We supply belt-driven handling axes to a large packaging-machine manufacturer, and our contract is reopened every year.
Each axis needs an AC servo motor of the 60 mm frame, with encoder and timing pulley, run by an amplifier in a cabinet.

1. Output: 400 W at 3,000 rpm, 1.27 N m continuous and 3.82 N m in bursts, both ways, from our 220 V three-phase amplifier, in air up to 40 °C. The axis is horizontal, so nothing has to be held with power off.
2. Machine face: pilot 50 h7, 3 mm high; four 5.5 mm holes on a 70 mm circle, for M5 screws with 8.5 mm heads put in from the motor's side. Shaft 14 h6, ending 30 mm from the face, tapped M4 for our puller.
3. Belt: HTD 5M, 15 mm wide, its middle 19.5 mm from the face. One turn must move it 125 mm. The motor goes in and out through the machine's 50 mm hole with its pulley on.
4. Shaft load: 245 N radial at the belt, 74 N axial.
5. Position: belt travel resolved to 0.015 mm or finer, by 5 V differential signals with index and commutation.
6. Room behind the face: 62 x 62 mm, 170 mm deep. Lead exits may stand out 15 mm on one side.
7. Mass: at most 1.9 kg with pulley, without leads. The motor rides on a second axis.
8. Protection: IP64. Each lead must stand a 50 N pull.
9. Leads: keyed plugs to fit our harness, 4-way at 4.14 mm pitch and 15-way at 3.7 mm.
10. Service: encoder and either lead replaceable without disturbing the bearings.
11. Supply: 20,000 a year. Wearing parts in standard sizes that several suppliers stock.
12. Maker: a motor works. It can commission tools for this motor, but has no labour for winding or joining coils by hand.

The designer's answer:

**What the belt and the load ask**

1. **25 teeth, straight on the shaft.** 125 mm a turn at 5 mm pitch is 25 teeth, a pitch radius of 19.9 mm. Peak torque then pulls the belt with 3.82 / 0.0199 = 192 N. That leaves 53 N of the 245 N shaft load. Slack tension counts in both strands, so the slack strand may carry 26 N. The pulley is 21 mm long and flush with the shaft end, which puts the belt's middle 19.5 mm from the face. Its flanges are 43 mm across and pass the 50 mm hole.

2. **The front bearing takes most of the load.** Belt and front bearing centres are 29 mm apart, the bearings 94.1 mm. The front one carries 245 x 123.1 / 94.1 = 320 N, the rear one 76 N. A 6202 in front and a 6001 behind are standard sizes. With 74 N outward and the washer's 62 N, the front one sees 0.56 x 320 + 1.9 x 136 = 438 N against its 7.65 kN: about 30,000 h at 3,000 rpm. At the shaft's circlip groove, 14.3 mm across and up to 23.5 mm from the belt, bending gives 245 x 23.5 / 287 = 20 MPa. A notch factor of 4 makes it 80 MPa, against about 250 MPa for C45 in rotating bending.

**Torque inside a 60 mm square**

3. **Twelve tooth coils, eight poles.** A distributed winding has end turns that cross their neighbours and must be formed and laced, which is hard to do without handwork. Here each coil stays on its own tooth, and a needle lays 41 turns of 0.5 mm wire from terminal pin to terminal pin. A four-layer board joins the coils in star.

4. **A 60 mm stack.** At an estimated 0.5 N m/A, rated torque needs 2.5 A, or 13 A/mm² in the wire. A 40 mm stack would need half as much current again, over 19 A/mm². Even at 60 mm the copper loses 3 x 2.54² x 2.1 Ω = 41 W cold, so heat is this motor's tight spot. Insulation is class F: laminate liners, PPS end insulators and baked varnish.

5. **Magnets in two turned rows.** Twelve slots and eight poles cog every 15°. Two rows of eight magnets, offset by 7.5°, cancel the main part of it. Peak torque loads each magnet's glue with 3.82 / 16 / 0.0115 = 21 N over 257 mm². A glass band brings the rotor to 29 mm in a 30 mm bore, a gap of 0.5 mm a side.

**A body that sheds heat and stays light**

6. **Extruded aluminium tube between die-cast shields.** A one-piece cast pot loses: 1° of draft over 94.5 mm is 1.65 mm a side, more than half of the 3 mm between bore and flat. A steel tube loses on mass: the housing's 72 cm³ weighs 0.19 kg in aluminium and 0.57 kg in steel, which would break the 1.9 kg limit. Grooves add about 110 mm to a 230 mm outline. The corners are relieved for the M5 heads, and the lead side is plain.

7. **The stack is shrunk and bonded.** The sheets are 54.08 mm for a 54 mm bore, and the warm housing takes about 0.05 mm of that fit away. At the tight end of the tolerances 0.07 mm remains; at the loose end no grip remains, so retaining compound carries the torque. Its load is small: 3.82 N m at 27 mm radius is 141 N over 10,000 mm². A pin in the wall clocks the stack.

8. **Four long M3 tie screws.** At 2 kN each they hold about 4 x 2,000 x 0.15 x 0.027 = 32 N m by friction, against 3.82. One dowel at each joint lets shields and cover fit one way only.

**A shaft that stays put**

9. **Front bearing fixed, rear bearing floating.** Both front rings sit between a shoulder and a circlip. A wave washer pushes the rear outer ring with 45 to 62 N, so the housing can grow without jamming the pair. An inward load of 74 N exceeds this preload: the shaft then moves by the bearing's play and, if the rings slip in their light press fits, by the circlips' clearance, nominally 0.1 mm in each groove. A stiffer washer would load the bearings all the time, so the shift stays open: the buyer must say what the axis bears, or a washer of over 74 N at 1.4 mm height must go in.

**Reading the position**

10. **2,500 lines.** Counted fourfold, 2,000 lines give 125 / 8,000 = 0.0156 mm and miss the target; 2,500 give 0.0125 mm. The hub sits on a 1:10 taper, and an M4 thread in it forces it off for service. A body screwed down rigidly would fight any run-out. A 0.3 mm spring-steel flexure lets it follow the shaft but not turn, and its slots trim the commutation angle. I buy the 120 °C grade, as the encoder sits behind a hot motor.

**Two leads on one side**

11. **Each lead is a finished part.** The power lead's inner plug goes through a window in the housing into a socket on the board. The jacket is clamped between outlet and saddle by ribs that bite 0.5 mm all round, and a rubber gland seals behind them. The encoder lead passes through outlet, gasket and cover; a loop of slack cores lets the cover come off and lie aside. Earth runs over the board to a lug on the rear shield.

12. **Seals.** The shaft has a 15 x 25 x 5 lip seal. Three O-rings of 1 mm cord lie in 0.8 mm grooves. Both outlets seat on 0.8 mm rails, which squeeze their 1 mm gaskets by a fifth and let the screws clamp on solid plastic. The screw holes are blind, so no water passes them.

**Making, at 20,000 a year**

- Housing: sawn from its own extrusion, bored, milled, drilled, painted with the fits masked.
- Shields and cover: die-cast A380, only their fits, seats and holes machined.
- Stator and rotor sheets: stamped from M400-50A strip with bonding varnish.
- Shaft: turned C45, seal track hardened, seats ground between centres.
- Pulley: sawn from toothed 6061-T6 bar, turned and broached; stamped flanges staked on.
- Outlets, cap, saddle and end insulators: moulded. Power gasket: moulded rubber. Encoder gasket: die-cut.
- Tie screws: cold-headed and thread-rolled.
- Liners: die-cut laminate. Slot wedges: cut from a PPS profile. Flexure: stamped from 301 strip. Balance rings: turned brass.
- Bought: bearings, circlips, seals, magnets, encoder, plugs, pins, key, other screws.

**Assembly**

1. Bond the stack; fit liners, end insulators and pins; wind, wedge, solder on the board, varnish.
2. Slide the hot housing over the stator with the pin in its notch. Stick in the bore liner.
3. Press core and balance rings onto the shaft; glue and band the magnets; balance; fit rear bearing and front shield.
4. Guide the rotor in from the front. Fit the rear shield, tighten the tie screws crosswise, screw down the earth lug.
5. Fit and time the encoder. Pass its lead through outlet, gasket and cover, plug it in, close the cover.
6. Set the saddle, plug in the power lead, screw on both outlets.
7. Test, then fit key and pulley.

**Check against the brief**

- Torque and speed: to be tested. The back-voltage is about 90 V at 3,000 rpm, well inside the supply. I estimate the winding at 130 to 150 °C at rated torque, close to the 155 °C of class F. If a run in 40 °C air exceeds that, the stack must grow. The depth leaves 19.5 mm for that, but at about 16 g per mm the mass limit leaves only some 12 mm. There is no temperature sensor; the amplifier must limit the current over time.
- Machine face, shaft and M4: met; pilot 49.975 to 50 mm, shaft 13.989 to 14 mm, and 4.5 mm beside each screw's axis for a head of 4.25 mm radius.
- Belt: met, 125 mm a turn, middle at 19.5 mm, 43 mm through the 50 mm hole.
- Shaft load: met for strength; the axial shift in decision 9 is open.
- Position: met, 0.0125 mm against 0.015 mm.
- Room: met, 60 mm square before paint (of 62) and 150.5 mm deep (of 170); the power outlet stands out 13.4 mm and the encoder outlet 12.2 mm (of 15).
- Mass: planned at 1.56 kg; the pieces may bring it to about 1.7 kg. Under 1.9 kg either way, to be weighed.
- IP64 and 50 N lead pull: to be tested.
- Plugs: met, keyed, 4-way at 4.14 mm and 15-way at 3.7 mm.
- Service: met, as the tie screws stay tight; a new encoder must be timed again.
- Standard wearing parts: met for bearings and seal. The encoder, with its slotted taper hub and high temperature grade, is harder to source twice; a second maker must be found before release.
- Volume and labour: met; a needle winds the coils, at 82 turns a minute over 2,000 h a year, and the board joins them.

design.py (build123d, millimetres) builds the pieces and their assembly, and ends with product, the parts list, where each made piece names the folder of its shop programs. Its other words: bodies: what moves as one, the first standing still; joins: how the copies of a body hold; joints: a tree, each at 0 in the pose drawn; flexible: thin and springy; cables: drawn only; order: each copy with the way it comes from, and how far; show: about six seconds of the product at work; stands: false if it is held, hung or bolted down; mounted: what a wall, door or bench holds; set: formed after fitting; in_place: wound, tied or threaded where it sits; carries: the load of its use; yearly: how many are made in a year; spec: the ratings, loads, sizes and flows of such a product; drives: what moves each axis; tools: tool points with their payload; tolerances: datums, sizes and fits that matter, by piece. Part 1 of 3:

FILE: design.py
"""AC servo motor of the 60 mm frame, 400 W, 220 V, with encoder and timing pulley. The shaft points up, along z."""

import math

from build123d import *


# Frame: the outline that housing, rear shield and cover share
FRAME = 60
FLAT = 40.5  # width of each side between the corner reliefs
RELIEF_R = 4  # the reliefs clear the 8.5 heads of the M5 mounting screws (ISO 4762)
EDGE_R = 1
DRAFT = 1  # outsides of castings and mouldings
SCREW_OUT, SCREW_ACROSS = 26.5, 17  # tie screws in the left and right sides, cover screws in the other two
M3_CLEAR = 3.4
TIE_L, TIE_THREAD_L, TIE_SHANK = 105, 12, 2.7
TIE_HEAD_D, TIE_HEAD_H, TIE_SOCKET, TIE_SOCKET_DEPTH = 5.5, 3, 2.5, 1.6
LEAD_IN = 0.5
M3_DRILL, RUN_OUT = 2.5, 0.8  # a blind hole is drilled so much deeper than it is tapped
DOWEL_D, DOWEL_CLEAR, DOWEL_PILOT = 2, 2.1, 1.9  # ISO 2338 m6 in H7
DOWEL_PLACE, DOWEL_OUT, DOWEL_ROOM = (-27.7, 10), 2.75, 3.2  # one at each joint, so that shields and cover fit one way only
FRONT_DOWEL_L, FRONT_DOWEL_HOLE, REAR_DOWEL_L = 6, 4.5, 14

# Lengths, and the heights at which the pieces meet
COVER_L, REAR_T, HOUSING_L, FLANGE_T = 39.5, 8.5, 94.5, 8
Z_COVER = 6
Z_REAR = Z_COVER + COVER_L
Z_HOUSING = Z_REAR + REAR_T
Z_FLANGE = Z_HOUSING + HOUSING_L
Z_FACE = Z_FLANGE + FLANGE_T

# Housing
FIN_W, FIN_PITCH, FIN_R = 2, 4.1, 0.4
FIN_DEPTHS = (6.2, 4, 2.3)  # from the corner inward, following the bore
CHANNEL_DEPTH, CHANNEL_SLOPE = 0.8, 1.4
STATOR_BORE, REAR_BORE = 54, 53  # the stack comes from the front and stops on the step between them
STATOR_PIN_AT, STATOR_PIN_L, STATOR_PIN_IN = 72, 4, 0.7  # stands into the bore and clocks the stack by its notch
STATOR_PIN_FIT = 0.02  # an oversize dowel in the H7 hole: its grip alone holds it in the wall and keeps the wall shut
WINDOW_W, WINDOW_H, WINDOW_R, WINDOW_AT = 13.8, 6, 1.5, 6.7  # for the motor plug
LABEL_L, LABEL_W, LABEL_T = 48, 4.4, 0.1

# Spigots with O-rings of 1 mm cord, squeezed by a fifth
SPIGOT_L, SPIGOT_PLAY, SPIGOT_WALL = 3.5, 0.04, 2.5
CORD, GROOVE_DEPTH, GROOVE_W, GROOVE_AT = 1, 0.8, 1.4, 1
COVER_BORE = 54

# Mounting face of the 60 mm servo frame: pilot 50 h7, four holes for M5 on a circle of 70, shaft 14 h6 x 30
FLANGE_R = 4
PILOT_D, PILOT_H = 49.99, 3
MOUNT_PCD, MOUNT_D = 70, 5.5
SHAFT_D, SHAFT_OUT = 13.99, 30
PILOT_BAND, SHAFT_BAND = [-0.015, 0.01], [-0.001, 0.01]  # 50 h7 and 14 h6
KEY_W, KEY_L, KEY_DEPTH, KEY_BACK, HUB_KEY_DEPTH = 5, 20, 3, 3, 2.3  # DIN 6885 A
END_THREAD, END_THREAD_L = 4, 15

# Bearings 6202 and 6001 (bore, outside, width, ball), seal and circlips
FRONT_BEARING, REAR_BEARING = (15, 35, 11, 6), (12, 28, 8, 4.8)
BEARING_FIT = 0.01  # m5 journals, and the front seat K6
FRONT_SEAT_Z = 4  # the bearing's shoulder, above the flange's back
FRONT_BOSS_D, FRONT_BOSS_L = 40.6, 10.8
SHOULDER_D, SHOULDER_STEP, THROAT_D = 30.5, 0.5, 23
SEAL_D, SEAL_W, SEAL_SUNK = 25, 5, 0.2
SEAL_TRACK_D = 14.95  # 15 h11: the bearing passes over it without scoring it
BORE_CLIP_T, BORE_GROOVE_D, BORE_GROOVE_W = 1.5, 37, 1.6  # DIN 472, 35 x 1.5
SHAFT_CLIP_T, SHAFT_GROOVE_D, SHAFT_GROOVE_W = 1, 14.3, 1.1  # DIN 471, 15 x 1
REAR_SEAT_Z, REAR_SEAT_PLAY, REAR_BOSS_D, REAR_THROAT_D = 2.3, 0.01, 33, 14
REAR_SEAT_BAND = [-0.01, 0.011]  # 28 H7
WAVE_OD, WAVE_ID, WAVE_T, WAVE_H = 27.6, 21, 0.3, 1.1  # the bearings' play and width bands and the warm housing open its room by 0.3
WAVE_FREE = 2.2  # unloaded; at 56 N/mm it presses with 45 N at a height of 1.4
SHOULDER_BAND = 0.05  # plus or minus, on the lengths that set the room of the wave washer and of both circlips
Z_FRONT_BEARING = Z_FLANGE + FRONT_SEAT_Z - FRONT_BEARING[2]
Z_REAR_BEARING = Z_REAR + REAR_SEAT_Z + WAVE_H

# Shields and cover
POCKETS, POCKET_IN, POCKET_OUT, POCKET_DEPTH, RIB_W = 8, 15.5, 22, 3.5, 3  # in the pilot's face
FRONT_WEB_Z, REAR_WEB_T = 3.5, 3.5
EAR_T, EAR_ROOM = 4.5, 3.6  # the rear shield under a tie screw's head, and the room round the head
CORE_PIN_D, CORE_PIN_L, CORE_PIN_OUT, CORE_PIN_ACROSS = 2.8, 6, 27.1, 10.6
BOSS_D, FLEXURE_BOSS_H = 7, 6.5
EARTH_R, EARTH_ANGLE, EARTH_BOSS_H = 20.3, 165, 8
PASSAGE_L, PASSAGE_W, PASSAGE_ANGLE = 9.5, 4.4, 212  # the earth lug passes here to the encoder's side
COVER_FLOOR, COVER_SEAT_L, COVER_STEP, COVER_DRAFT_IN = 2.5, 4.2, 0.6, 1.5
COVER_RIB_X = 21.3
NOTCH_DEPTH, NOTCH_ROOM = 4.3, 3.8
PAD_X, PAD_W, PAD_TOP, PAD_R = 29, 26, 34.5, 3.5  # milled flat under the encoder outlet
CABLE_SLOT_L, CABLE_SLOT_W = 13, 8  # passes the lead plug

# Stator: 12 teeth, 4 coils of 41 turns to a phase, 2.1 ohms, 0.5 N m/A, 30 V at 1000 rpm, insulation class F
TEETH, SHEET, SHEETS = 12, 0.5, 120
STACK = SHEET * SHEETS
STACK_AT = 16.8  # from the housing's rear end
Z_STACK = Z_HOUSING + STACK_AT
SHRINK_FIT, STATOR_ID = 0.08, 30  # at 110 C the housing takes 0.05 of the fit away
STACK_BAND = [-0.04, 0.04]  # of the sheets' outside, as punched
TOOTH_W, SLOT_MOUTH, MOUTH_END, FLANK_FROM, SLOT_FLOOR = 3.8, 2.2, 15.7, 16.1, 23.9
LINER_T, LINER_R, LINER_PLAY, OVERHANG = 0.2, 0.3, 0.02, 2.3  # past each end of the stack: 2.5 of creepage from wire to steel
WEDGE_W, WEDGE_FOOT, WEDGE_EDGE, WEDGE_BACK, SEPARATOR_T, SEPARATOR_END = 3.9, 15.95, 16.2, 16.8, 1, 24.3
PEG_R, PEG_D, PEG_L, GUIDE_L, PEG_HOLE, PEG_ANGLES = 25.3, 1.4, 1.8, 3.5, 1.7, (30, 150, 270)
INSULATOR_OD, INSULATOR_H, INSULATOR_PLAY, LEDGE = 52.4, 6, 0.05, 2.5
CHEEK_W, CHEEK_TIP, CHEEK_BACK = 5.6, 0.8, 16.8
WIRE, ENAMEL, WIRE_PITCH, WIRE_BEND = 0.5, 0.03, 0.57, 0.8  # IEC 60317-13, grade 2, class 200
LAYERS = ((1, 11), (10, 0), (1, 10), (6, 0), (1, 2))  # first and last row, from the yoke; they leave a lane of 1.75 for the 1.3 needle
PIN_D, PIN_L, PIN_AT, PIN_FLOOR, PIN_FIT, FINISH_H = 0.8, 7.5, 24.8, 0.8, 0.01, 4.4
BOARD_OD, BOARD_ID, BOARD_T, BOARD_NOTCH = 52.4, 30, 1.6, 1.7
PIN_HOLE, LEAD_HOLE = 1.1, 1.2
EARTH_PAD_R, EARTH_PAD_ANGLE, LEAD_TEETH = 18, 225, (7, 6, 5)  # U, V and W begin at these teeth
Z_BOARD = Z_STACK - INSULATOR_H - BOARD_T
BORE_LINER_OD, BORE_LINER_H, BORE_LINER_SEAM, BORE_LINER_GAP = 52.96, 13, 344, 0.6

# Motor socket on the board, and its plug: four ways at 3 mm pitch
MOTOR_PITCH, MOTOR_PLUG_AT, X_MOTOR_MOUTH = 3, 6, -23.6
MOTOR_SOCKET_L, MOTOR_SOCKET_W = 8.6, 14.4
MOTOR_PLUG_L, MOTOR_PLUG_W, MOTOR_PLUG_H, MOTOR_PLUG_BODY = 12.4, 13.2, 4.2, 3.6
NOSE_L, NOSE_W, NOSE_H = 6, 12.4, 3
Z_MOTOR_PLUG = Z_HOUSING + MOTOR_PLUG_AT

# Rotor: 8 poles in two rows, air gap 0.5
POLES, SKEW = 8, 7.5
CORE_SEAT_D, CORE_FLAT, NIB_H = 16.02, 11.5, 0.5
CORE_BORE, BALANCE_BORE = 16, 15.98  # the sheets stay elastic on their seat; their tabs lock them against turning
CORE_BAND = [-0.03, 0.03]  # of the sheets' bore, as punched
TAB_W, TAB_R, TAB_SLOT_W, TAB_SLOT_FLOOR = 2.9, 7, 3, 6.8
MAGNET_W, MAGNET_T, MAGNET_EDGE, GLUE = 8.6, 2.7, 1.7, 0.05
ROTOR_D, BAND_T, BAND_LAP = 29, 0.25, 1.5
BALANCE_T = 3
COLLAR_D, NECK_D = 19, 15.5
TAPER_D, TAPER_L, TAPER = 9, 14, 1 / 10  # the encoder's seat
HUB_THREAD, HUB_THREAD_L = 3, 8
Z_SHAFT = Z_COVER + 24
SHAFT_L = Z_FACE + SHAFT_OUT - Z_SHAFT

# Pulley: HTD 5M for a 15 mm belt
PULLEY_TEETH, BELT_PITCH, PITCH_LINE = 25, 5, 0.57
PULLEY_D = PULLEY_TEETH * BELT_PITCH / math.pi - 2 * PITCH_LINE
GAP_DEPTH, GAP_TOP, GAP_ROOT, GAP_R, TIP_R = 2.16, 3.4, 3, 1.4, 0.45
PULLEY_FACE, PULLEY_BORE = 17, 14.02
RIM_D, RIM_T, RIM_BORE, RIM_FLARE = 43, 1, 31, 12
RIM_SEAT_D, LIP_D, LIP_H = RIM_BORE - 0.1, 33, 1
RIM_RIDGE, RIDGE_H = 1.5, 0.6  # before staking
PULLEY_L = PULLEY_FACE + 2 * (RIM_T + LIP_H)
Z_PULLEY = Z_FACE + SHAFT_OUT - PULLEY_L
SET_SCREW, SET_SCREW_L = 4, 8
SET_SCREW_TURN = 6 * 360 / PULLEY_TEETH
KEY_TURN = 90 - SET_SCREW_TURN / 2

# Encoder and flexure
ENCODER_D, ENCODER_L, ENCODER_PAD, ENCODER_SCREW_R = 35, 17, 1, 14.5
HUB_D, HUB_WEB_Z, HUB_WEB_T, HUB_L = 13, -12.5, 3, 21
FORCING_THREAD, HUB_SLOT_W, HUB_SLOT_DEPTH, GUARD_D, GUARD_H = 4, 2, 1.5, 15.6, 3
SOCKET_L, SOCKET_W, SOCKET_H, SOCKET_ANGLE = 6, 10.6, 5.6, 240
LEAD_PLUG_L, LEAD_PLUG_W, LEAD_PLUG_H, BUNDLE_D = 3, 9.4, 4.6, 3.6
FLEXURE_T, FLEXURE_ID, FLEXURE_R, FLEXURE_MIDDLE = 0.3, 15, 21, 22
ARM_W, ARM_END, ARM_PAD_R, SLIT_R = 0.8, 12.6, 2.6, 0.4
FLEXURE_EAR_W, FLEXURE_EAR_IN, FLEXURE_EAR_OUT = 13, 17, 24.2
FLEXURE_SWING, FLEXURE_SLOT_W, ENCODER_SCREW_HOLE = 8, 3.2, 2.7  # degrees each way
Z_ENCODER = Z_REAR - SPIGOT_L - FLEXURE_T
Z_SOCKET = Z_ENCODER - ENCODER_L - BOARD_T - SOCKET_H / 2

# Outlets: x runs up the motor from their screws, z out from its left side
GASKET_T, GASKET_SET = 1, 0.8  # free, and squeezed to the height of the rails on which the outlets seat
POWER_RAIL_Y, SIGNAL_RAIL_Y, GASKET_BULGE = 10.2, 6.8, 0.4
POWER_THREAD_L, SIGNAL_THREAD_L = 4.7, 5.4  # blind, so that no water passes the screws
OUTLET_WALL = 1.8
POWER_AT = 5  # above the housing's rear end
POWER_SCREW_Y = 13
POWER_TOP, POWER_BOTTOM, POWER_EAR_TOP, POWER_EAR_BOTTOM = 11.4, -8.4, 3.3, -5
POWER_NECK_W, POWER_EAR_W, POWER_FOOT_W, POWER_ROOM_W = 23, 33, 22, 15.4
POWER_EAR_T, WASHER_T = 2.8, 0.5
POWER_H, POWER_H_TOP, SCALLOP_R = 12.6, 10.5, 3.7
POWER_CABLE, POWER_CABLE_H, CORE_D = 6, 4.6, 1.3
GLAND_FROM, GLAND_BORE, GLAND_R, GLAND_SQUEEZE = 5.2, 5.7, 4.2, 0.2  # the rubber round the cable is squeezed by a fifth
CLAMP_FROM, CLAMP_BORE, CLAMP_RIB_BORE, CLAMP_PLAY = 8, 5.7, 5, 0.1  # two hard ribs bite 0.5 into the jacket all round
SADDLE_W, TONGUE_W, TONGUE_END, SADDLE_PEG_L, SADDLE_HOLE_L = 8.6, 13.4, 9.8, 1.6, 1.8
SIGNAL_AT = 16.5  # above the cover's rear face
SIGNAL_SCREW_Y = 9.3
SIGNAL_TOP, SIGNAL_BOTTOM, SIGNAL_W, SIGNAL_H = 16.5, -11.7, 24, 10.3
SEAM_H, SEAM_KNEE, SIGNAL_SLANT = 5, 5.5, 22
SIGNAL_CABLE, SIGNAL_GRIP, HOOD_R, SADDLE_FROM, HEAD_SUNK = 6.5, 5.9, 4.6, 8.3, 1.7
CUFF_AT, CUFF_SLANT, CUFF_L, CUFF_W = 1, 36, 7.2, 5.8  # where the cable passes the gasket

# Plugs
SIGNAL_PITCH, POWER_PITCH, TOWER_GAP, TOWER_L, PLUG_BODY_L = 3.7, 4.14, 0.4, 8.7, 10.8
PLUG_HOOD_W, PLUG_HOOD_FOOT, PLUG_HOOD_T, PLUG_HOOD_L = 22.6, 18.6, 14, 20.5
PLUG_SCREW_X, PLUG_SCREW_Z, PLUG_SCREW_SUNK = 6.3, 6.3, 1.6
PLUG_ENTRY_Z, PLUG_ENTRY_TURN, PLUG_ENTRY_L = 8, 37, 12
SIGNAL_PLUG_AT = (-41.5, 20.5, 0)
POWER_PLUG_AT, POWER_BOOT_L = (6, 42, 0), 12

TIE_PLACES = [(sx * SCREW_OUT, sy * SCREW_ACROSS) for sx in (1, -1) for sy in (1, -1)]
COVER_PLACES = [(y, x) for x, y in TIE_PLACES]
FLEXURE_PLACES = [(0, FLEXURE_R), (0, -FLEXURE_R)]
MIN = (Align.CENTER, Align.CENTER, Align.MIN)
MAX = (Align.CENTER, Align.CENTER, Align.MAX)


def tan(degrees):
    return math.tan(math.radians(degrees))


def spun(point, degrees):
    """The point turned about z; what follows x and y stays."""
    c, s = math.cos(math.radians(degrees)), math.sin(math.radians(degrees))
    return (point[0] * c - point[1] * s, point[0] * s + point[1] * c, *point[2:])


def both_sides(corners):
    """Corners above the x axis, from +x to -x, and their mirror images."""
    return corners + [(x, -y, *rest) for x, y, *rest in reversed(corners) if y]


def outline(corners, plane=Plane.XY):
    """A face through corners (x, y) or (x, y, radius)."""
    area = sum(a[0] * b[1] - a[1] * b[0] for a, b in zip(corners, corners[1:] + corners[:1]))
    with BuildSketch() as face:
        Polygon(*[c[:2] for c in corners[:: 1 if area > 0 else -1]], align=None)
        for radius in sorted({c[2] for c in corners if c[2:]} - {0}):
            spots = [c[:2] for c in corners if c[2:] == (radius,)]
            fillet([v for v in face.vertices() if any(math.dist((v.X, v.Y), s) < 1e-4 for s in spots)], radius)
    return plane * face.sketch


def section(corners):
    """Half a section (radius, z), to revolve about z."""
    return outline(corners, Plane.XZ)


def drafted(face, height, angle):
    """The face drawn along z by height; its sides lean inward by angle, or outward if that is negative."""
    with BuildPart() as prism:
        extrude(face, abs(height), dir=(0, 0, math.copysign(1, height)))
        sides = [f for f in prism.faces() if abs(f.normal_at().Z) < 0.5]
        draft(sides, Plane((0, 0, face.center().Z), z_dir=(0, 0, height)), angle)
    return prism.part


def frame_corners(sides=((), (), (), ())):
    """The relieved square; sides gives the corners of the grooves in the back, left, front and right side."""
    relief = [(FRAME / 2, FLAT / 2, EDGE_R), (FLAT / 2, FLAT / 2, RELIEF_R), (FLAT / 2, FRAME / 2, EDGE_R)]
    return [spun(c, 90 * k) for k, side in enumerate(sides) for c in (*relief, *side)]


def spigot(bore, z, way):
    """Corners of a spigot from its root to its tip, with the O-ring's groove and a lead-in."""
    r, root = (bore - SPIGOT_PLAY) / 2, bore / 2 - GROOVE_DEPTH
    steps = [(r, 0), (r, GROOVE_AT), (root, GROOVE_AT), (root, GROOVE_AT + GROOVE_W), (r, GROOVE_AT + GROOVE_W), (r, SPIGOT_L - 0.3), (r - 0.3, SPIGOT_L)]
    return [(x, z + way * h) for x, h in steps]


def blind_m3(x, y, z, length):
    """A blind M3 hole that runs in from the left side, with the drill's run-out and point."""
    drill, floor = M3_DRILL / 2, length + RUN_OUT
    with BuildPart() as hole:
        revolve(section([(0, -1), (3 / 2, -1), (3 / 2, length), (drill, length), (drill, floor), (0, floor + drill / tan(70))]), Axis.Z)
    return Pos(x, y, z) * Rot(0, 90, 0) * hole.part


def open_corner(place, room):
    """Corners of a recess round a screw's head that opens to the two nearest faces."""
    (x, y), sx, sy = place, math.copysign(1, place[0]), math.copysign(1, place[1])
    return [(x - sx * room, y - sy * room, room - 0.6), (x + sx * 2 * room, y - sy * room), (x + sx * 2 * room, y + sy * 2 * room), (x - sx * room, y + sy * 2 * room)]


# ---------------------------------------------------------------- the body


def housing_corners():
    """The extruded outline. The left side is plain for the outlet; the right one lacks the grooves where the tie screws run."""

    def fins(first):
        half, top = [], FRAME / 2
        for k, depth in list(enumerate(FIN_DEPTHS))[first:]:
            outer, inner = FLAT / 2 - FIN_W - k * FIN_PITCH, FLAT / 2 - (k + 1) * FIN_PITCH
            half += [(outer, top, FIN_R), (outer, top - depth, 0.8), (inner, top - depth, 0.8), (inner, top, FIN_R)]
        edge = FLAT / 2 - FIN_W - len(FIN_DEPTHS) * FIN_PITCH
        half += [(edge, top, FIN_R), (edge - CHANNEL_SLOPE, top - CHANNEL_DEPTH, 3)]
        return half + [(-x, y, r) for x, y, r in reversed(half)]

    return frame_corners((fins(0), (), fins(0), fins(1)))


def window(plane):
    """The opening for the motor plug, on a plane whose x runs up the motor."""
    with BuildSketch() as opening:
        RectangleRounded(WINDOW_H, WINDOW_W, WINDOW_R)
    return plane * opening.sketch


SADDLE_AT = (CLAMP_FROM + POWER_TOP) / 2
HOUSING_SIDE = Plane((-FRAME / 2, 0, 0), x_dir=(0, 0, 1), z_dir=(-1, 0, 0))


def make_housing():
    rear, front = REAR_BORE / 2, STATOR_BORE / 2
    with BuildPart() as housing:
        extrude(outline(housing_corners()), HOUSING_L)
        revolve(section([(0, 0), (rear + LEAD_IN, 0), (rear, LEAD_IN), (rear, STACK_AT), (front, STACK_AT), (front, HOUSING_L - LEAD_IN), (front + LEAD_IN, HOUSING_L), (0, HOUSING_L)]), Axis.Z, mode=Mode.SUBTRACT)
        with Locations(*TIE_PLACES):
            Hole(M3_CLEAR / 2)
        with Locations((*DOWEL_PLACE, 0), (*DOWEL_PLACE, HOUSING_L)):
            Cylinder(DOWEL_CLEAR / 2, 2 * DOWEL_ROOM, mode=Mode.SUBTRACT)
        extrude(window(HOUSING_SIDE.shift_origin((-FRAME / 2, 0, WINDOW_AT))), -FRAME / 2, mode=Mode.SUBTRACT)
        with Locations(HOUSING_SIDE):
            with Locations((STATOR_PIN_AT, 0)):
                Hole(DOWEL_D / 2, FRAME / 2)
            with Locations((POWER_AT + SADDLE_AT, 0)):
                Hole(M3_DRILL / 2, SADDLE_HOLE_L)  # for the saddle's peg
        add([blind_m3(-FRAME / 2, side * POWER_SCREW_Y, POWER_AT, POWER_THREAD_L) for side in (1, -1)], mode=Mode.SUBTRACT)
    return housing.part


def front_bore():
    """Corners of the front shield's bore, from the bearing's mouth to the seal's."""
    seat, top = (FRONT_BEARING[1] - BEARING_FIT) / 2, FLANGE_T + PILOT_H
    clip, step, seal = FRONT_SEAT_Z - FRONT_BEARING[2], FRONT_SEAT_Z + SHOULDER_STEP, top - SEAL_W - SEAL_SUNK
    return [
        (seat + LEAD_IN, -FRONT_BOSS_L), (seat, LEAD_IN - FRONT_BOSS_L),
        (seat, clip - BORE_GROOVE_W), (BORE_GROOVE_D / 2, clip - BORE_GROOVE_W), (BORE_GROOVE_D / 2, clip), (seat, clip),
        (seat, FRONT_SEAT_Z), (SHOULDER_D / 2, FRONT_SEAT_Z), (SHOULDER_D / 2, step), (THROAT_D / 2, step),
        (THROAT_D / 2, seal), (SEAL_D / 2, seal), (SEAL_D / 2, top - 0.8), (SEAL_D / 2 + 0.3, top),
    ]


def make_front_shield():
    top, boss, ring = FLANGE_T + PILOT_H, FRONT_BOSS_D / 2, STATOR_BORE / 2 - SPIGOT_WALL + 0.3
    with BuildPart() as shield:
        with BuildSketch():
            RectangleRounded(FRAME, FRAME, FLANGE_R)
        extrude(amount=FLANGE_T, taper=DRAFT)
        revolve(section([(0, 0), *spigot(STATOR_BORE, 0, -1), (0, -SPIGOT_L)]), Axis.Z)
        revolve(section([(0, FLANGE_T), (PILOT_D / 2, FLANGE_T), (PILOT_D / 2, top - LEAD_IN), (PILOT_D / 2 - LEAD_IN, top), (0, top)]), Axis.Z)
        # cored between spigot and bearing boss
        revolve(section([(0, -SPIGOT_L), (ring, -SPIGOT_L), (ring - 0.35, FRONT_WEB_Z, 0.8), (0, FRONT_WEB_Z)]), Axis.Z, mode=Mode.SUBTRACT)
        revolve(section([(0, -FRONT_BOSS_L), (boss, -FRONT_BOSS_L), (boss + 0.5, FRONT_WEB_Z, 0.8), (boss + 1.5, FRONT_WEB_Z), (0, FRONT_WEB_Z + 1)]), Axis.Z)
        revolve(section([(0, -FRONT_BOSS_L), *front_bore(), (0, top)]), Axis.Z, mode=Mode.SUBTRACT)
        with BuildSketch(Plane.XY.offset(top)) as pockets:
            Circle(POCKET_OUT)
            Circle(POCKET_IN, mode=Mode.SUBTRACT)
            with PolarLocations(POCKET_OUT, POCKETS):
                Rectangle(POCKET_OUT, RIB_W, mode=Mode.SUBTRACT)
            fillet(pockets.vertices(), 1.5)
        extrude(amount=-POCKET_DEPTH, taper=6, mode=Mode.SUBTRACT)
        fillet(shield.edges(Select.LAST).group_by(Axis.Z)[0], 0.8)
        with PolarLocations(MOUNT_PCD / 2, 4, start_angle=45):
            Hole(MOUNT_D / 2)
        with Locations(*TIE_PLACES):
            Hole(3 / 2)  # M3 for the tie screws, with a lead-in
            Cone(3 / 2 + LEAD_IN, 3 / 2, LEAD_IN, align=MIN, mode=Mode.SUBTRACT)
        with Locations(DOWEL_PLACE):
            Cylinder(DOWEL_D / 2, FRONT_DOWEL_HOLE, align=MIN, mode=Mode.SUBTRACT)
    return shield.part


def rear_bore():
    """Corners of the rear shield's bore, from the bearing's mouth to the encoder's side."""
    seat, top = (REAR_BEARING[1] + REAR_SEAT_PLAY) / 2, REAR_T + SPIGOT_L
    return [(seat + LEAD_IN, top), (seat, top - LEAD_IN), (seat, REAR_SEAT_Z), (REAR_THROAT_D / 2, REAR_SEAT_Z), (REAR_THROAT_D / 2, 0)]


EARTH_PLACE = spun((EARTH_R, 0), EARTH_ANGLE)


def core_pins(stock=0):
    """Blind holes that core out the thick rim of the rear shield, under the cover, except at the dowel"""
    places = [spun((CORE_PIN_OUT, side * CORE_PIN_ACROSS), 90 * k) for k in range(4) for side in (1, -1)]
    return [Pos(place) * Cone(CORE_PIN_D / 2 + stock * tan(3), CORE_PIN_D / 2 - CORE_PIN_L * tan(3), CORE_PIN_L + stock, align=MIN, mode=Mode.PRIVATE) for place in places if math.dist(place, DOWEL_PLACE) > CORE_PIN_D]


def earth_passage():
    with BuildSketch() as passage:
        with PolarLocations(EARTH_R, 1, start_angle=PASSAGE_ANGLE):
            SlotOverall(PASSAGE_L, PASSAGE_W, rotation=90)
    return drafted(passage.sketch, REAR_WEB_T + 1, -3)


def make_rear_shield():
    top, boss = REAR_T + SPIGOT_L, REAR_BOSS_D / 2
    inner, outer = REAR_BORE / 2 - SPIGOT_WALL, COVER_BORE / 2 - SPIGOT_WALL
    with BuildPart() as shield:
        add(drafted(outline(frame_corners(), Plane.XY.offset(REAR_T)), -REAR_T, DRAFT))
        revolve(section([(0, REAR_T), *spigot(REAR_BORE, REAR_T, 1), (0, top)]), Axis.Z)
        revolve(section([(0, 0), *spigot(COVER_BORE, 0, -1), (0, -SPIGOT_L)]), Axis.Z)
        # cored on both sides
        revolve(section([(boss, top), (boss + 0.3, REAR_WEB_T, 1), (inner - 0.45, REAR_WEB_T, 1), (inner, top)]), Axis.Z, mode=Mode.SUBTRACT)
        revolve(section([(0, 0), (outer - 0.3, 0, 0.8), (outer, -SPIGOT_L), (0, -SPIGOT_L)]), Axis.Z, mode=Mode.SUBTRACT)
        with Locations(*[(x, y, -SPIGOT_L) for x, y in FLEXURE_PLACES]):
            Cone(BOSS_D / 2 + 0.4, BOSS_D / 2 + 0.7, SPIGOT_L + 1, align=MIN)
        with Locations(*[(*spun((EARTH_R, 0), a), REAR_WEB_T - 1) for a in (90, 270)]):
            Cone(BOSS_D / 2 + 1, BOSS_D / 2 + 0.7, FLEXURE_BOSS_H - REAR_WEB_T + 1, align=MIN)
        with Locations((*EARTH_PLACE, REAR_WEB_T - 1)):
            Cone(BOSS_D / 2 + 1, BOSS_D / 2 + 0.7, EARTH_BOSS_H - REAR_WEB_T + 1, align=MIN)
        revolve(section([(0, top), *rear_bore(), (0, 0)]), Axis.Z, mode=Mode.SUBTRACT)
        for place in TIE_PLACES:
            extrude(outline(open_corner(place, EAR_ROOM)), REAR_T - EAR_T, taper=3, mode=Mode.SUBTRACT)
        add(core_pins(), mode=Mode.SUBTRACT)
        add(earth_passage(), mode=Mode.SUBTRACT)
        with Locations(DOWEL_PLACE):
            Hole(DOWEL_D / 2)
        with Locations(*TIE_PLACES):
            Hole(M3_CLEAR / 2)
        with Locations(*COVER_PLACES, *FLEXURE_PLACES, EARTH_PLACE):
            Hole(3 / 2)  # M3
    return shield.part


def cover_room():
    """The floor of the cast room in the cover, from its rim to the axis."""
    r, z = COVER_BORE / 2 - COVER_STEP, COVER_L - COVER_SEAT_L
    return [(r - (z - COVER_FLOOR) * tan(COVER_DRAFT_IN), COVER_FLOOR, 2), (0, COVER_FLOOR)]


def cast_cover(stock=0):
    """The cover before its seat, flat and holes are cut, with stock on its rim."""
    top, rim = COVER_L + stock, outline(frame_corners(), Plane.XY.offset(COVER_L))
    mouth = (COVER_BORE / 2 - COVER_STEP + (COVER_SEAT_L + stock) * tan(COVER_DRAFT_IN), top)
    with BuildPart() as cover:
        add(drafted(rim, -COVER_L, DRAFT))
        if stock:
            add(drafted(rim, stock, -DRAFT))
        revolve(section([(0, top), mouth, *cover_room()]), Axis.Z, mode=Mode.SUBTRACT)
        for y in (SIGNAL_SCREW_Y, -SIGNAL_SCREW_Y):  # ribs that take the outlet's blind holes
            rib = [(-COVER_BORE / 2, y - BOSS_D / 2), (-COVER_RIB_X, y - BOSS_D / 2, 2), (-COVER_RIB_X, y + BOSS_D / 2, 2), (-COVER_BORE / 2, y + BOSS_D / 2)]
            add(drafted(outline(rib, Plane.XY.offset(SIGNAL_AT + BOSS_D / 2)), COVER_FLOOR - 0.5 - SIGNAL_AT - BOSS_D / 2, -COVER_DRAFT_IN))
        for place in COVER_PLACES:
            extrude(outline(open_corner(place, NOTCH_ROOM)), NOTCH_DEPTH, taper=5, mode=Mode.SUBTRACT)
    return cover.part


def make_encoder_cover():
    seat, floor = COVER_BORE / 2, COVER_L - COVER_SEAT_L
    with BuildPart() as cover:
        add(cast_cover())
        revolve(section([(0, COVER_L), (seat + LEAD_IN, COVER_L), (seat, COVER_L - LEAD_IN), (seat, floor), (0, floor)]), Axis.Z, mode=Mode.SUBTRACT)
        with Locations(*COVER_PLACES):
            Hole(M3_CLEAR / 2)
        with Locations((*DOWEL_PLACE, COVER_L)):
            Hole(DOWEL_CLEAR / 2, DOWEL_ROOM)
        with BuildSketch(Plane.YZ.offset(-PAD_X)):
            RectangleRounded(PAD_W, 2 * PAD_TOP, PAD_R)
        extrude(amount=-1, mode=Mode.SUBTRACT)
        with BuildSketch(Plane.YZ):
            with Locations((0, SIGNAL_AT)):
                SlotOverall(CABLE_SLOT_L, CABLE_SLOT_W, rotation=90)
        extrude(amount=-FRAME, mode=Mode.SUBTRACT)
        add([blind_m3(-PAD_X, side * SIGNAL_SCREW_Y, SIGNAL_AT, SIGNAL_THREAD_L) for side in (1, -1)], mode=Mode.SUBTRACT)
    return cover.part


TIE_HEAD = [(TIE_SHANK / 2, 0), (TIE_HEAD_D / 2, 0), (TIE_HEAD_D / 2, TIE_HEAD_H - 0.3), (TIE_HEAD_D / 2 - 0.3, TIE_HEAD_H), (0, TIE_HEAD_H)]


def make_tie_screw():
    with BuildPart() as screw:
        revolve(section([(0, -TIE_L), (3 / 2, -TIE_L), (3 / 2, TIE_THREAD_L - TIE_L), (TIE_SHANK / 2, TIE_THREAD_L - TIE_L), *TIE_HEAD]), Axis.Z)
        with BuildSketch(Plane.XY.offset(TIE_HEAD_H)):
            RegularPolygon(TIE_SOCKET / 2, 6, major_radius=False)
        extrude(amount=-TIE_SOCKET_DEPTH, mode=Mode.SUBTRACT)
    return screw.part


# ---------------------------------------------------------------- the stator

HALF_PITCH = 180 / TEETH
SLOT_DEEPEST = SLOT_FLOOR / math.cos(math.radians(HALF_PITCH))


def slot_corners():
    """One slot, about the x axis; its mouth reaches into the bore."""
    flank = [spun(c, HALF_PITCH) for c in ((SLOT_FLOOR, -TOOTH_W / 2, 0.5), (FLANK_FROM, -TOOTH_W / 2, 0.3))]
    return both_sides([(SLOT_DEEPEST, 0, 0.5), *flank, (MOUTH_END, SLOT_MOUTH / 2, 0.3), (STATOR_ID / 2 - 1, SLOT_MOUTH / 2)])


def notch_corners():
    """The notch that rides over the stator pin; it lies behind a tooth, where the yoke is thickest."""
    floor = STATOR_BORE / 2 - STATOR_PIN_IN - 0.1
    return both_sides([(-floor, DOWEL_CLEAR / 2, 0.25), (-floor - 1.5, DOWEL_CLEAR / 2)])


def make_stator_lamination():
    slot, notch = outline(slot_corners()), outline(notch_corners())
    with BuildPart() as lamination:
        with BuildSketch():
            Circle((STATOR_BORE + SHRINK_FIT) / 2)
            Circle(STATOR_ID / 2, mode=Mode.SUBTRACT)
            with PolarLocations(0, TEETH, start_angle=HALF_PITCH):
                add(slot, mode=Mode.SUBTRACT)
            with Locations(*[spun((PEG_R, 0), a) for a in PEG_ANGLES]):
                Circle(PEG_HOLE / 2, mode=Mode.SUBTRACT)
            add(notch, mode=Mode.SUBTRACT)
        extrude(amount=SHEET)
    return lamination.part


LINER_L = STACK + 2 * OVERHANG


def liner_corners(depth):
    """The liner at a depth under its outer face: from one lip behind a tooth's shoe, round flanks and floor, to the other lip."""
    inset = LINER_PLAY + depth
    r, v = LINER_R + LINER_T - depth, -TOOTH_W / 2 - inset
    lip, root = Vector(MOUTH_END, SLOT_MOUTH / 2), Vector(spun((FLANK_FROM, -TOOTH_W / 2), HALF_PITCH))
    shoe = (root - lip).normalized()
    tip = lip + Vector(shoe.Y, -shoe.X) * inset
    knee = FLANK_FROM + inset * tan(shoe.get_angle(Vector(spun((1, 0), HALF_PITCH))) / 2)
    half = [((SLOT_FLOOR - inset) * SLOT_DEEPEST / SLOT_FLOOR, 0, r), spun((SLOT_FLOOR - inset, v, r), HALF_PITCH), spun((knee, v, r), HALF_PITCH), (tip.X, tip.Y)]
    return both_sides(half)[len(half):] + half


def make_slot_liner():
    with BuildPart() as liner:
        extrude(outline(liner_corners(0) + liner_corners(LINER_T)[::-1]), LINER_L)
    return liner.part


def wedge_corners():
    return both_sides([(SEPARATOR_END, SEPARATOR_T / 2, 0.3), (WEDGE_BACK, SEPARATOR_T / 2, 0.3), (WEDGE_BACK, WEDGE_W / 2), (WEDGE_EDGE, WEDGE_W / 2), (WEDGE_FOOT, SLOT_MOUTH / 2)])


def make_slot_wedge():
    """Pushed into the needle's lane after winding: its head laps the liner's lips and shuts the slot, its web parts the two phases."""
    with BuildPart() as wedge:
        extrude(outline(wedge_corners()), LINER_L)
    return wedge.part


def coil_runs():
    """Where the wire runs through the slots, as (row, layer, side): up one side of the tooth and down the other, in the order of winding."""
    runs = [(0, 0, 1)]
    for layer, (first, last) in enumerate(LAYERS):
        step = 1 if last > first else -1
        for row in range(first, last + step, step):
            climbs = row == last and layer + 1 < len(LAYERS) and abs(LAYERS[layer + 1][0] - last) == 1
            runs += [(row, layer, -1), (row, layer + climbs, 1)]
    return runs[:-1]


def run_place(row, layer, side):
    bed = LINER_T + WIRE / 2 + 0.05
    return (SLOT_FLOOR - bed - row * WIRE_PITCH, side * (TOOTH_W / 2 + bed + layer * WIRE_PITCH))


WRAP_R = (PIN_D + WIRE) / 2 + ENAMEL
START_PIN, FINISH_PIN = [(PIN_AT, run_place(*coil_runs()[k])[1] + WRAP_R) for k in (0, -1)]
PIN_PLACES = [spun(pin, 2 * HALF_PITCH * k) for k in range(TEETH) for pin in (START_PIN, FINISH_PIN)]


def coil_corners():
    """The wire from pin to pin, as square corners (x, y, z, radius)."""

    def lead(run, height):
        u, v = run_place(*run)
        return [(u, v, -height, WIRE_BEND), (PIN_AT + WRAP_R, v, -height, WRAP_R), (PIN_AT + WRAP_R, v + 2 * WRAP_R, -height, WRAP_R), (PIN_AT - PIN_D / 2, v + 2 * WRAP_R, -height, 0)]

    runs = coil_runs()
    corners = lead(runs[0], OVERHANG + WIRE_BEND)[::-1]
    for k, pair in enumerate(zip(runs, runs[1:])):
        height = OVERHANG + WIRE_BEND + max(layer for _, layer, _ in pair) * WIRE_PITCH
        corners += [(*run_place(*run), -height if k % 2 else STACK + height, WIRE_BEND + run[1] * WIRE_PITCH) for run in pair]
    return corners + lead(runs[-1], FINISH_H)


def make_coil():
    corners = coil_corners()
    spots = [Vector(c[:3]) for c in corners]
    with BuildPart() as coil:
        with BuildLine() as wire:
            here = spots[0]
            for before, corner, after, (*_, radius) in zip(spots, spots[1:], spots[2:], corners[1:]):
                way = (corner - before).normalized()
                start, end = corner - way * radius, corner + (after - corner).normalized() * radius
                if (start - here).length > 1e-6:
                    Line(here, start)
                TangentArc(start, end, tangent=way)
                here = end
            Line(here, spots[-1])
        with BuildSketch(Plane(spots[0], z_dir=(1, 0, 0))):
            Circle(WIRE / 2 + ENAMEL)
        sweep(path=wire.wire(), clean=False)
    return coil.part


def make_end_insulator():
    """The liners lap its ring and crowns; its inner cheeks stop the liners; the rear one carries pins and board."""
    half, floor, crown = TOOTH_W / 2 - INSULATOR_PLAY, SLOT_FLOOR + INSULATOR_PLAY, OVERHANG + WIRE_BEND - WIRE / 2 - 0.05
    inner, over, ledge = STATOR_ID / 2, half + LINER_T + 2 * INSULATOR_PLAY, Plane.XY.offset(LEDGE)
    inner_cheek = both_sides([(CHEEK_BACK, over), (FLANK_FROM, over), (inner + CHEEK_TIP, CHEEK_W / 2), (inner, CHEEK_W / 2)])
    outer_cheek = both_sides([(INSULATOR_OD / 2 - 0.1, half, 0.4), (floor, half, 0.4)])
    with BuildPart() as tooth:
        extrude(outline([(half, 0), (half, crown, crown - LEDGE), (-half, crown, crown - LEDGE), (-half, 0)], Plane.YZ.offset(inner)), floor + 0.5 - inner, dir=(1, 0, 0))
        for cheek in (inner_cheek, outer_cheek):
            add(drafted(outline(cheek, ledge), INSULATOR_H - LEDGE, DRAFT))
    with BuildPart() as insulator:
        Cylinder(INSULATOR_OD / 2, LEDGE, align=MIN)
        extrude(outline([spun((floor * SLOT_DEEPEST / SLOT_FLOOR, 0, 0.5), HALF_PITCH * (2 * k + 1)) for k in range(TEETH)]), LEDGE, mode=Mode.SUBTRACT)
        with PolarLocations(0, TEETH):
            add(tooth.part)
        with Locations(*[spun((PEG_R, 0, -PEG_L), a) for a in PEG_ANGLES]):
            Cylinder(PEG_D / 2, PEG_L + INSULATOR_H + GUIDE_L, align=MIN)  # into the stack on one side; on the other they guide the board before it meets the pins
        with Locations(*[(-x, y, PIN_FLOOR) for x, y in PIN_PLACES]):
            Cylinder((PIN_D - PIN_FIT) / 2, LEDGE, align=MIN, mode=Mode.SUBTRACT)
    return insulator.part


EARTH_PAD = spun((EARTH_PAD_R, 0), EARTH_PAD_ANGLE)


def make_connection_board():
    with BuildPart() as board:
        with BuildSketch():
            Circle(BOARD_OD / 2)
            Circle(BOARD_ID / 2, mode=Mode.SUBTRACT)
            with PolarLocations(PEG_R + BOARD_NOTCH, len(PEG_ANGLES), start_angle=PEG_ANGLES[0]):
                SlotCenterToCenter(2 * BOARD_NOTCH, BOARD_NOTCH, mode=Mode.SUBTRACT)
            with Locations(*PIN_PLACES):
                Circle(PIN_HOLE / 2, mode=Mode.SUBTRACT)
            with Locations(EARTH_PAD):
                Circle(LEAD_HOLE / 2, mode=Mode.SUBTRACT)
        extrude(amount=BOARD_T)
    return board.part


BORE_LINER_NOTCH_W = MOTOR_PLUG_W + 0.4
BORE_LINER_NOTCH_H = MOTOR_PLUG_AT + MOTOR_PLUG_H / 2 + 0.1 - (STACK_AT - BORE_LINER_H)


def make_bore_liner():
    """A strip that lines the housing round pins and board; it is notched for the motor plug."""
    outer = BORE_LINER_OD / 2
    with BuildPart() as liner:
        revolve(Rot(0, 0, BORE_LINER_SEAM + BORE_LINER_GAP / 2) * section([(outer - LINER_T, 0), (outer, 0), (outer, BORE_LINER_H), (outer - LINER_T, BORE_LINER_H)]), Axis.Z, 360 - BORE_LINER_GAP)
        Box(FRAME, BORE_LINER_NOTCH_W, BORE_LINER_NOTCH_H, align=(Align.MAX, Align.CENTER, Align.MIN), mode=Mode.SUBTRACT)
    return liner.part


# ---------------------------------------------------------------- the rotor

# Steps of the shaft, from its rear end
S_REAR_JOURNAL = TAPER_L + 1.5
S_NECK = Z_REAR_BEARING + REAR_BEARING[2] - Z_SHAFT
S_CORE = Z_STACK - BALANCE_T - 1 - Z_SHAFT
S_COLLAR = Z_STACK + STACK + BALANCE_T - Z_SHAFT
S_FRONT_JOURNAL = Z_FRONT_BEARING - Z_SHAFT
S_GROOVE = S_FRONT_JOURNAL + FRONT_BEARING[2]
S_END = Z_FACE + PILOT_H - Z_SHAFT
S_KEY = SHAFT_L - KEY_BACK - KEY_L / 2
S_TAB_SLOT = (S_NECK - TAB_SLOT_W, S_COLLAR - BALANCE_T)  # centres of its ends; it is open at the rear
KEY_FLOOR = round(SHAFT_D) / 2 - KEY_DEPTH


def shaft_corners(stock=0.0):
    """Corners (radius, z) from the rear end to the front, with grinding stock on the seats."""
    rear, front = (REAR_BEARING[0] + BEARING_FIT) / 2 + stock, (FRONT_BEARING[0] + BEARING_FIT) / 2 + stock
    core, end, cone = CORE_SEAT_D / 2 + stock, SHAFT_D / 2 + stock, TAPER_D / 2 + stock
    tip, track = cone - TAPER_L * TAPER / 2, SEAL_TRACK_D / 2 + stock
    return [
        (tip - 0.3, 0), (tip + 0.3 * TAPER / 2, 0.3), (cone, TAPER_L), (cone, S_REAR_JOURNAL),
        (rear - LEAD_IN, S_REAR_JOURNAL), (rear, S_REAR_JOURNAL + 1), (rear, S_NECK),
        (NECK_D / 2, S_NECK), (NECK_D / 2, S_CORE - 1), (core, S_CORE), (core, S_COLLAR),
        (COLLAR_D / 2, S_COLLAR), (COLLAR_D / 2, S_FRONT_JOURNAL),
        (front, S_FRONT_JOURNAL), (front, S_GROOVE), (SHAFT_GROOVE_D / 2, S_GROOVE), (SHAFT_GROOVE_D / 2, S_GROOVE + SHAFT_GROOVE_W), (track, S_GROOVE + SHAFT_GROOVE_W),
        (track, S_END - 1), (end, S_END), (end, SHAFT_L - LEAD_IN), (end - LEAD_IN, SHAFT_L),
    ]


def tapped_corners(d, pitch, length):
    """Corners (radius, depth) of a countersunk blind thread with the drill's run-out and point."""
    drill, floor = (d - pitch) / 2, length + 3 * pitch
    return [(d / 2 + 0.4, 0), (d / 2, 0.7), (d / 2, length), (drill, length), (drill, floor), (0, floor + drill / tan(59))]


def make_shaft():
    front_hole = [(r, SHAFT_L - depth) for r, depth in tapped_corners(END_THREAD, 0.7, END_THREAD_L)]
    with BuildPart() as shaft:
        revolve(section(shaft_corners() + front_hole + tapped_corners(HUB_THREAD, 0.5, HUB_THREAD_L)[::-1]), Axis.Z)
        with BuildSketch(Plane.YZ.offset(KEY_FLOOR)):
            with Locations((0, S_KEY)):
                SlotOverall(KEY_L, KEY_W, rotation=90)
        extrude(amount=KEY_W, mode=Mode.SUBTRACT)
        with BuildSketch(Plane.YZ.offset(TAB_SLOT_FLOOR)):
            SlotCenterPoint((0, sum(S_TAB_SLOT) / 2), (0, S_TAB_SLOT[1]), TAB_SLOT_W)
        extrude(amount=TAB_SLOT_W, mode=Mode.SUBTRACT)
    return shaft.part


def rotor_corners():
    """Eight flats with a nib between each two, half the skew off the tab: the second row is the same sheet turned over"""
    half = MAGNET_W / 2 + GLUE
    pole = [(CORE_FLAT + NIB_H, -half, 0.25), (CORE_FLAT, -half, 0.1), (CORE_FLAT, half, 0.1), (CORE_FLAT + NIB_H, half, 0.25)]
    return [spun(c, 360 * k / POLES + SKEW / 2) for k in range(POLES) for c in pole]


def rotor_bore():
    with BuildSketch() as bore:
        Circle(CORE_BORE / 2)
        with Locations((CORE_BORE / 2, 0)):
            RectangleRounded(CORE_BORE - 2 * TAB_R, TAB_W, 0.3, mode=Mode.SUBTRACT)
    return bore.sketch


def make_rotor_lamination():
    with BuildPart() as lamination:
        extrude(outline(rotor_corners()), SHEET)
        extrude(rotor_bore(), SHEET, mode=Mode.SUBTRACT)
    return lamination.part


def make_magnet():
    """Thickest in the middle, for a smooth field"""
    with BuildPart() as magnet:
        with BuildSketch():
            with BuildLine():
                Polyline((MAGNET_EDGE, -MAGNET_W / 2), (0, -MAGNET_W / 2), (0, MAGNET_W / 2), (MAGNET_EDGE, MAGNET_W / 2))
                ThreePointArc((MAGNET_EDGE, MAGNET_W / 2), (MAGNET_T, 0), (MAGNET_EDGE, -MAGNET_W / 2))
            make_face()
        extrude(amount=STACK / 2 - 2 * GLUE, dir=(0, 0, 1))
    return magnet.part


def make_magnet_band():
    with BuildPart() as band:
        Cylinder(ROTOR_D / 2, STACK + 2 * BAND_LAP, align=MIN)
        Hole(ROTOR_D / 2 - BAND_T)
    return band.part


BALANCE_D = ROTOR_D - 2 * BAND_T - 2 * GLUE


def make_balance_ring():
    with BuildPart() as ring:
        Cylinder(BALANCE_D / 2, BALANCE_T, align=MIN)
        Hole(BALANCE_BORE / 2)
        chamfer(ring.edges().filter_by(GeomType.CIRCLE), 0.3)
    return ring.part


def pulley_corners():
    """The HTD 5M outline; a gap lies on the x axis."""
    top = (PULLEY_D / 2 - GAP_TOP / 2 * math.sin(math.pi / PULLEY_TEETH)) / math.cos(math.pi / PULLEY_TEETH)
    root = PULLEY_D / 2 - GAP_DEPTH
    gap = [(top, -GAP_TOP / 2, TIP_R), (root, -GAP_ROOT / 2, GAP_R), (root, GAP_ROOT / 2, GAP_R), (top, GAP_TOP / 2, TIP_R)]
    return [spun(c, 360 * k / PULLEY_TEETH) for k in range(PULLEY_TEETH) for c in gap]


def make_pulley(staked=True):
    """Before the flanges are staked, the metal of each lip stands up as a rim on its end face."""
    seat, bore = RIM_SEAT_D / 2, PULLEY_BORE / 2
    if staked:
        end = [(bore + LEAD_IN, 0), (LIP_D / 2 - 0.4, 0), (LIP_D / 2, 0.4), (LIP_D / 2, LIP_H), (seat, LIP_H)]
    else:
        end = [(bore + LEAD_IN, 0), (seat - RIM_RIDGE - RIDGE_H, 0), (seat - RIM_RIDGE, -RIDGE_H), (seat, -RIDGE_H)]
    end = [(bore, LEAD_IN), *end]
    with BuildPart() as pulley:
        extrude(outline(pulley_corners(), Plane.XY.offset(LIP_H + RIM_T)), PULLEY_FACE)
        Hole(bore + 1)
        revolve(section(end + [(r, PULLEY_L - z) for r, z in reversed(end)]), Axis.Z)
        Box(bore + HUB_KEY_DEPTH, KEY_W, 3 * PULLEY_L, align=(Align.MIN, Align.CENTER, Align.CENTER), mode=Mode.SUBTRACT)
        for turn in (0, SET_SCREW_TURN):
            with BuildSketch(Plane((0, 0, PULLEY_L / 2), z_dir=spun((1, 0, 0), turn))):
                Circle(SET_SCREW / 2)
            extrude(amount=PULLEY_D, mode=Mode.SUBTRACT)
    return pulley.part


def rim_corners(edge=RIM_D / 2):
    """The flange's section: flat against the teeth, flared beyond them. The first three corners face the belt."""
    knee, shift = PULLEY_D / 2, RIM_T * tan(RIM_FLARE / 2)
    rise = (edge - knee) * tan(RIM_FLARE)
    return [(RIM_BORE / 2, 0), (knee, 0, 3 + RIM_T), (edge, rise), (edge, rise + RIM_T / math.cos(math.radians(RIM_FLARE))), (knee - shift, RIM_T, 3), (RIM_BORE / 2, RIM_T)]

def make_pulley_flange():
    with BuildPart() as flange:
        revolve(section(rim_corners()), Axis.Z)
    return flange.part


# ---------------------------------------------------------------- flexure and outlets


def flexure_corners():
    """A square frame with a pad for the encoder in two sides, and an ear for the shield on the other two."""
    side, ear, pad = ENCODER_SCREW_R + ARM_W / 2, FLEXURE_EAR_W / 2, ARM_PAD_R
    quarter = [
        (ENCODER_SCREW_R + pad, pad, 1.5), (side, pad, SLIT_R), (side, side, 1), (pad, side, SLIT_R),
        (pad, FLEXURE_EAR_IN, SLIT_R), (ear, FLEXURE_EAR_IN, 1), (ear, FLEXURE_EAR_OUT - 0.7, 1.5), (pad, FLEXURE_EAR_OUT, 5),
    ]
    return both_sides(quarter + [(-x, y, r) for x, y, r in reversed(quarter)])


def flexure_windows():
    """They free each side of the frame from the stiff middle, and leave it two thin arms."""
    arm, middle, pad = ENCODER_SCREW_R - ARM_W / 2, FLEXURE_MIDDLE / 2, ARM_PAD_R
    corners = both_sides([(ENCODER_SCREW_R - pad, pad, 1.5), (arm, pad, SLIT_R), (arm, ARM_END, SLIT_R), (middle, ARM_END - arm + middle, 1)])
    return [[spun(c, 90 * k) for c in corners] for k in range(4)]


def flexure_slots():
    with BuildSketch() as slots:
        for angle in (90, 270):
            SlotArc(Edge.make_circle(FLEXURE_R, start_angle=angle - FLEXURE_SWING, end_angle=angle + FLEXURE_SWING), FLEXURE_SLOT_W)
    return slots.sketch


def make_flexure():
    """Its arms give across and along the shaft and are stiff against turning; its slots let the commutation be trimmed"""
    with BuildPart() as flexure:
        extrude(outline(flexure_corners()), FLEXURE_T)
        for corners in flexure_windows():
            extrude(outline(corners), FLEXURE_T, mode=Mode.SUBTRACT)
        extrude(flexure_slots(), FLEXURE_T, both=True, mode=Mode.SUBTRACT)
        Hole(FLEXURE_ID / 2)
        with PolarLocations(ENCODER_SCREW_R, 2):
            Hole(ENCODER_SCREW_HOLE / 2)
    return flexure.part


def power_corners():
    return both_sides([(POWER_TOP, POWER_NECK_W / 2, 0.6), (POWER_EAR_TOP, POWER_EAR_W / 2, 0.6), (POWER_EAR_BOTTOM, POWER_EAR_W / 2, 0.6), (POWER_BOTTOM, POWER_FOOT_W / 2, 0.6)])


def power_roof(drop):
    """All that lies above the outlet's sloping back, lowered by drop."""
    line = [(POWER_TOP + 1, POWER_H_TOP - 0.15), (POWER_EAR_TOP - 1.7, POWER_H - 0.6, 20), (POWER_EAR_BOTTOM, POWER_H, 20), (POWER_BOTTOM - 1, POWER_H)]
    return outline([(x, z - drop, *r) for x, z, *r in line] + [(POWER_BOTTOM - 1, 2 * POWER_H), (POWER_TOP + 1, 2 * POWER_H)], Plane.XZ)


def rails(corners, bed):
    """The strips round the gasket's bed on which an outlet seats, so that its screws clamp through solid plastic"""
    with BuildPart() as strips:
        with BuildSketch():
            add(outline(corners))
            add(outline(bed), mode=Mode.SUBTRACT)
        extrude(amount=-GASKET_SET)
    return strips.part


def gland_arch(r, x, z):
    """The end view, at x, of the arch round the power cable, whose axis lies at z."""
    return outline([(r + 0.3, 0), (r, z + r, r - 0.3), (-r, z + r, r - 0.3), (-r - 0.3, 0)], Plane.YZ.offset(x))


def cable_grip(z):
    """The ribbed bore between outlet and saddle, about the cable's axis at height z"""
    bore, rib = CLAMP_BORE / 2, CLAMP_RIB_BORE / 2
    ribs = [corner for x in (SADDLE_AT - 0.8, SADDLE_AT + 0.8) for corner in ((x - 0.55, bore), (x - 0.25, rib), (x + 0.25, rib), (x + 0.55, bore))]
    with BuildPart() as grip:
        revolve(outline([(CLAMP_FROM - 1, 0), (CLAMP_FROM - 1, bore), *ribs, (POWER_TOP + 1, bore), (POWER_TOP + 1, 0)], Plane.XY.offset(z)), Axis((0, 0, z), (1, 0, 0)))
    return grip.part


def power_room():
    """From the foot up: a pocket; the sealed room over the plug; the arch that squeezes the gasket's gland; the saddle's place"""
    side, foot, floor = POWER_ROOM_W / 2, POWER_RAIL_Y - GASKET_BULGE, Plane.XY.offset(-GASKET_SET)
    saddle, plug, plug_end = SADDLE_W / 2 + CLAMP_PLAY, MOTOR_PLUG_AT - POWER_AT, MOTOR_PLUG_L - X_MOTOR_MOUTH - FRAME / 2 - GASKET_SET
    with BuildPart() as room:
        add(drafted(outline(both_sides([(x, side, 0.8) for x in (GLAND_FROM, OUTLET_WALL - POWER_AT)])), POWER_H, DRAFT))
        add(drafted(outline(both_sides([(x, foot, 0.6) for x in (-POWER_AT, POWER_BOTTOM + OUTLET_WALL - 0.3)])), POWER_H, DRAFT))
        for way in (1, -1):
            add(drafted(outline([(x, way * y) for x, y in ((CLAMP_FROM - 0.3, saddle - 0.3), (TONGUE_END, saddle - 0.3), (TONGUE_END, side), (CLAMP_FROM - 0.3, side))], floor), POWER_H, DRAFT))
            rib = [(x, way * y) for x, y in ((plug - 0.6, MOTOR_PLUG_W / 2 - 1), (plug + 0.6, MOTOR_PLUG_W / 2 - 1), (plug + 0.6, side), (plug - 0.6, side))]
            add(drafted(outline(rib, Plane.XY.offset(plug_end + 0.3)), POWER_H, -DRAFT), mode=Mode.SUBTRACT)  # keeps the plug in its socket
        extrude(power_roof(OUTLET_WALL), POWER_EAR_W, both=True, mode=Mode.SUBTRACT)
        extrude(gland_arch(GLAND_R, GLAND_FROM - 1, POWER_CABLE_H), CLAMP_FROM - GLAND_FROM + 1)
        add(drafted(outline(both_sides([(POWER_TOP + 1, saddle), (CLAMP_FROM - 0.5, saddle)]), floor), GASKET_SET + POWER_CABLE_H, DRAFT))
        add(cable_grip(POWER_CABLE_H))
    return room.part


def make_power_outlet():
    neck, out, ear = POWER_NECK_W / 2 - 0.6, POWER_EAR_W, Plane.XY.offset(POWER_EAR_T)
    scallop = [(SCALLOP_R, out), (SCALLOP_R, POWER_SCREW_Y - SCALLOP_R, 3.5), (-SCALLOP_R, POWER_SCREW_Y - SCALLOP_R, 3.5), (-SCALLOP_R, out)]
    shoulder = [(out, neck), (0, neck), (0, out), (out, out)]
    with BuildPart() as outlet:
        add(drafted(outline(power_corners()), POWER_H + 1, DRAFT))
        extrude(power_roof(0), POWER_EAR_W, both=True, mode=Mode.SUBTRACT)
        for side in (1, -1):
            for corners in (scallop, shoulder):
                add(drafted(outline([(x, side * y, *r) for x, y, *r in corners], ear), POWER_H, -DRAFT), mode=Mode.SUBTRACT)
        add(rails(power_corners(), both_sides([(CLAMP_FROM + GASKET_BULGE, POWER_RAIL_Y), (-FRAME, POWER_RAIL_Y)])))
        add(power_room(), mode=Mode.SUBTRACT)
        with Locations((0, POWER_SCREW_Y), (0, -POWER_SCREW_Y)):
            Hole(M3_CLEAR / 2)
    return outlet.part


def make_cable_saddle():
    """The lower jaw of the power cable's clamp. It stands on the housing; its peg and tongues take the cable's pull"""
    start, end, axis = CLAMP_FROM + CLAMP_PLAY, TONGUE_END - CLAMP_PLAY, GASKET_SET + POWER_CABLE_H
    plan = both_sides([(POWER_TOP, SADDLE_W / 2, 0.3), (end, SADDLE_W / 2), (end, TONGUE_W / 2, 0.3), (start, TONGUE_W / 2, 0.3)])
    with BuildPart() as saddle:
        add(drafted(outline(plan), axis - CLAMP_PLAY, DRAFT))
        add(cable_grip(axis), mode=Mode.SUBTRACT)
        with Locations((SADDLE_AT, 0)):
            Cylinder((M3_DRILL - CLAMP_PLAY) / 2, SADDLE_PEG_L, align=MAX)
        chamfer(saddle.edges().sort_by(Axis.Z)[0], 0.3)
    return saddle.part


def seam_point(along):
    """(x, z) on the slanted part of the encoder outlet's seam, which is the cable's axis."""
    x, z = spun((along, 0), SIGNAL_SLANT)
    return (SEAM_KNEE + x, SEAM_H + z)


SEAM_L = spun((SIGNAL_TOP - SEAM_KNEE, -SEAM_H), -SIGNAL_SLANT)[0]
CABLE_MOUTH = Plane((seam_point(SEAM_L)[0], 0, seam_point(SEAM_L)[1]), x_dir=(0, 1, 0), z_dir=(1, 0, tan(SIGNAL_SLANT)))


def above_seam(reach=SIGNAL_W):
    """Side view of all that lies on the cap's side of the seam."""
    return outline([(-reach, SEAM_H), seam_point(0), seam_point(reach), (seam_point(reach)[0], 2 * reach), (-reach, 2 * reach)], Plane.XZ)


def signal_corners():
    return both_sides([(SIGNAL_TOP, SIGNAL_W / 2), (SIGNAL_BOTTOM, SIGNAL_W / 2, 1)])


def signal_bed(inset):
    """The recess in the outlet's foot that locates the gasket"""
    return both_sides([(x, SIGNAL_RAIL_Y - inset, 1.5 - inset) for x in (SIGNAL_TOP - OUTLET_WALL - inset, SIGNAL_BOTTOM + OUTLET_WALL + inset)])
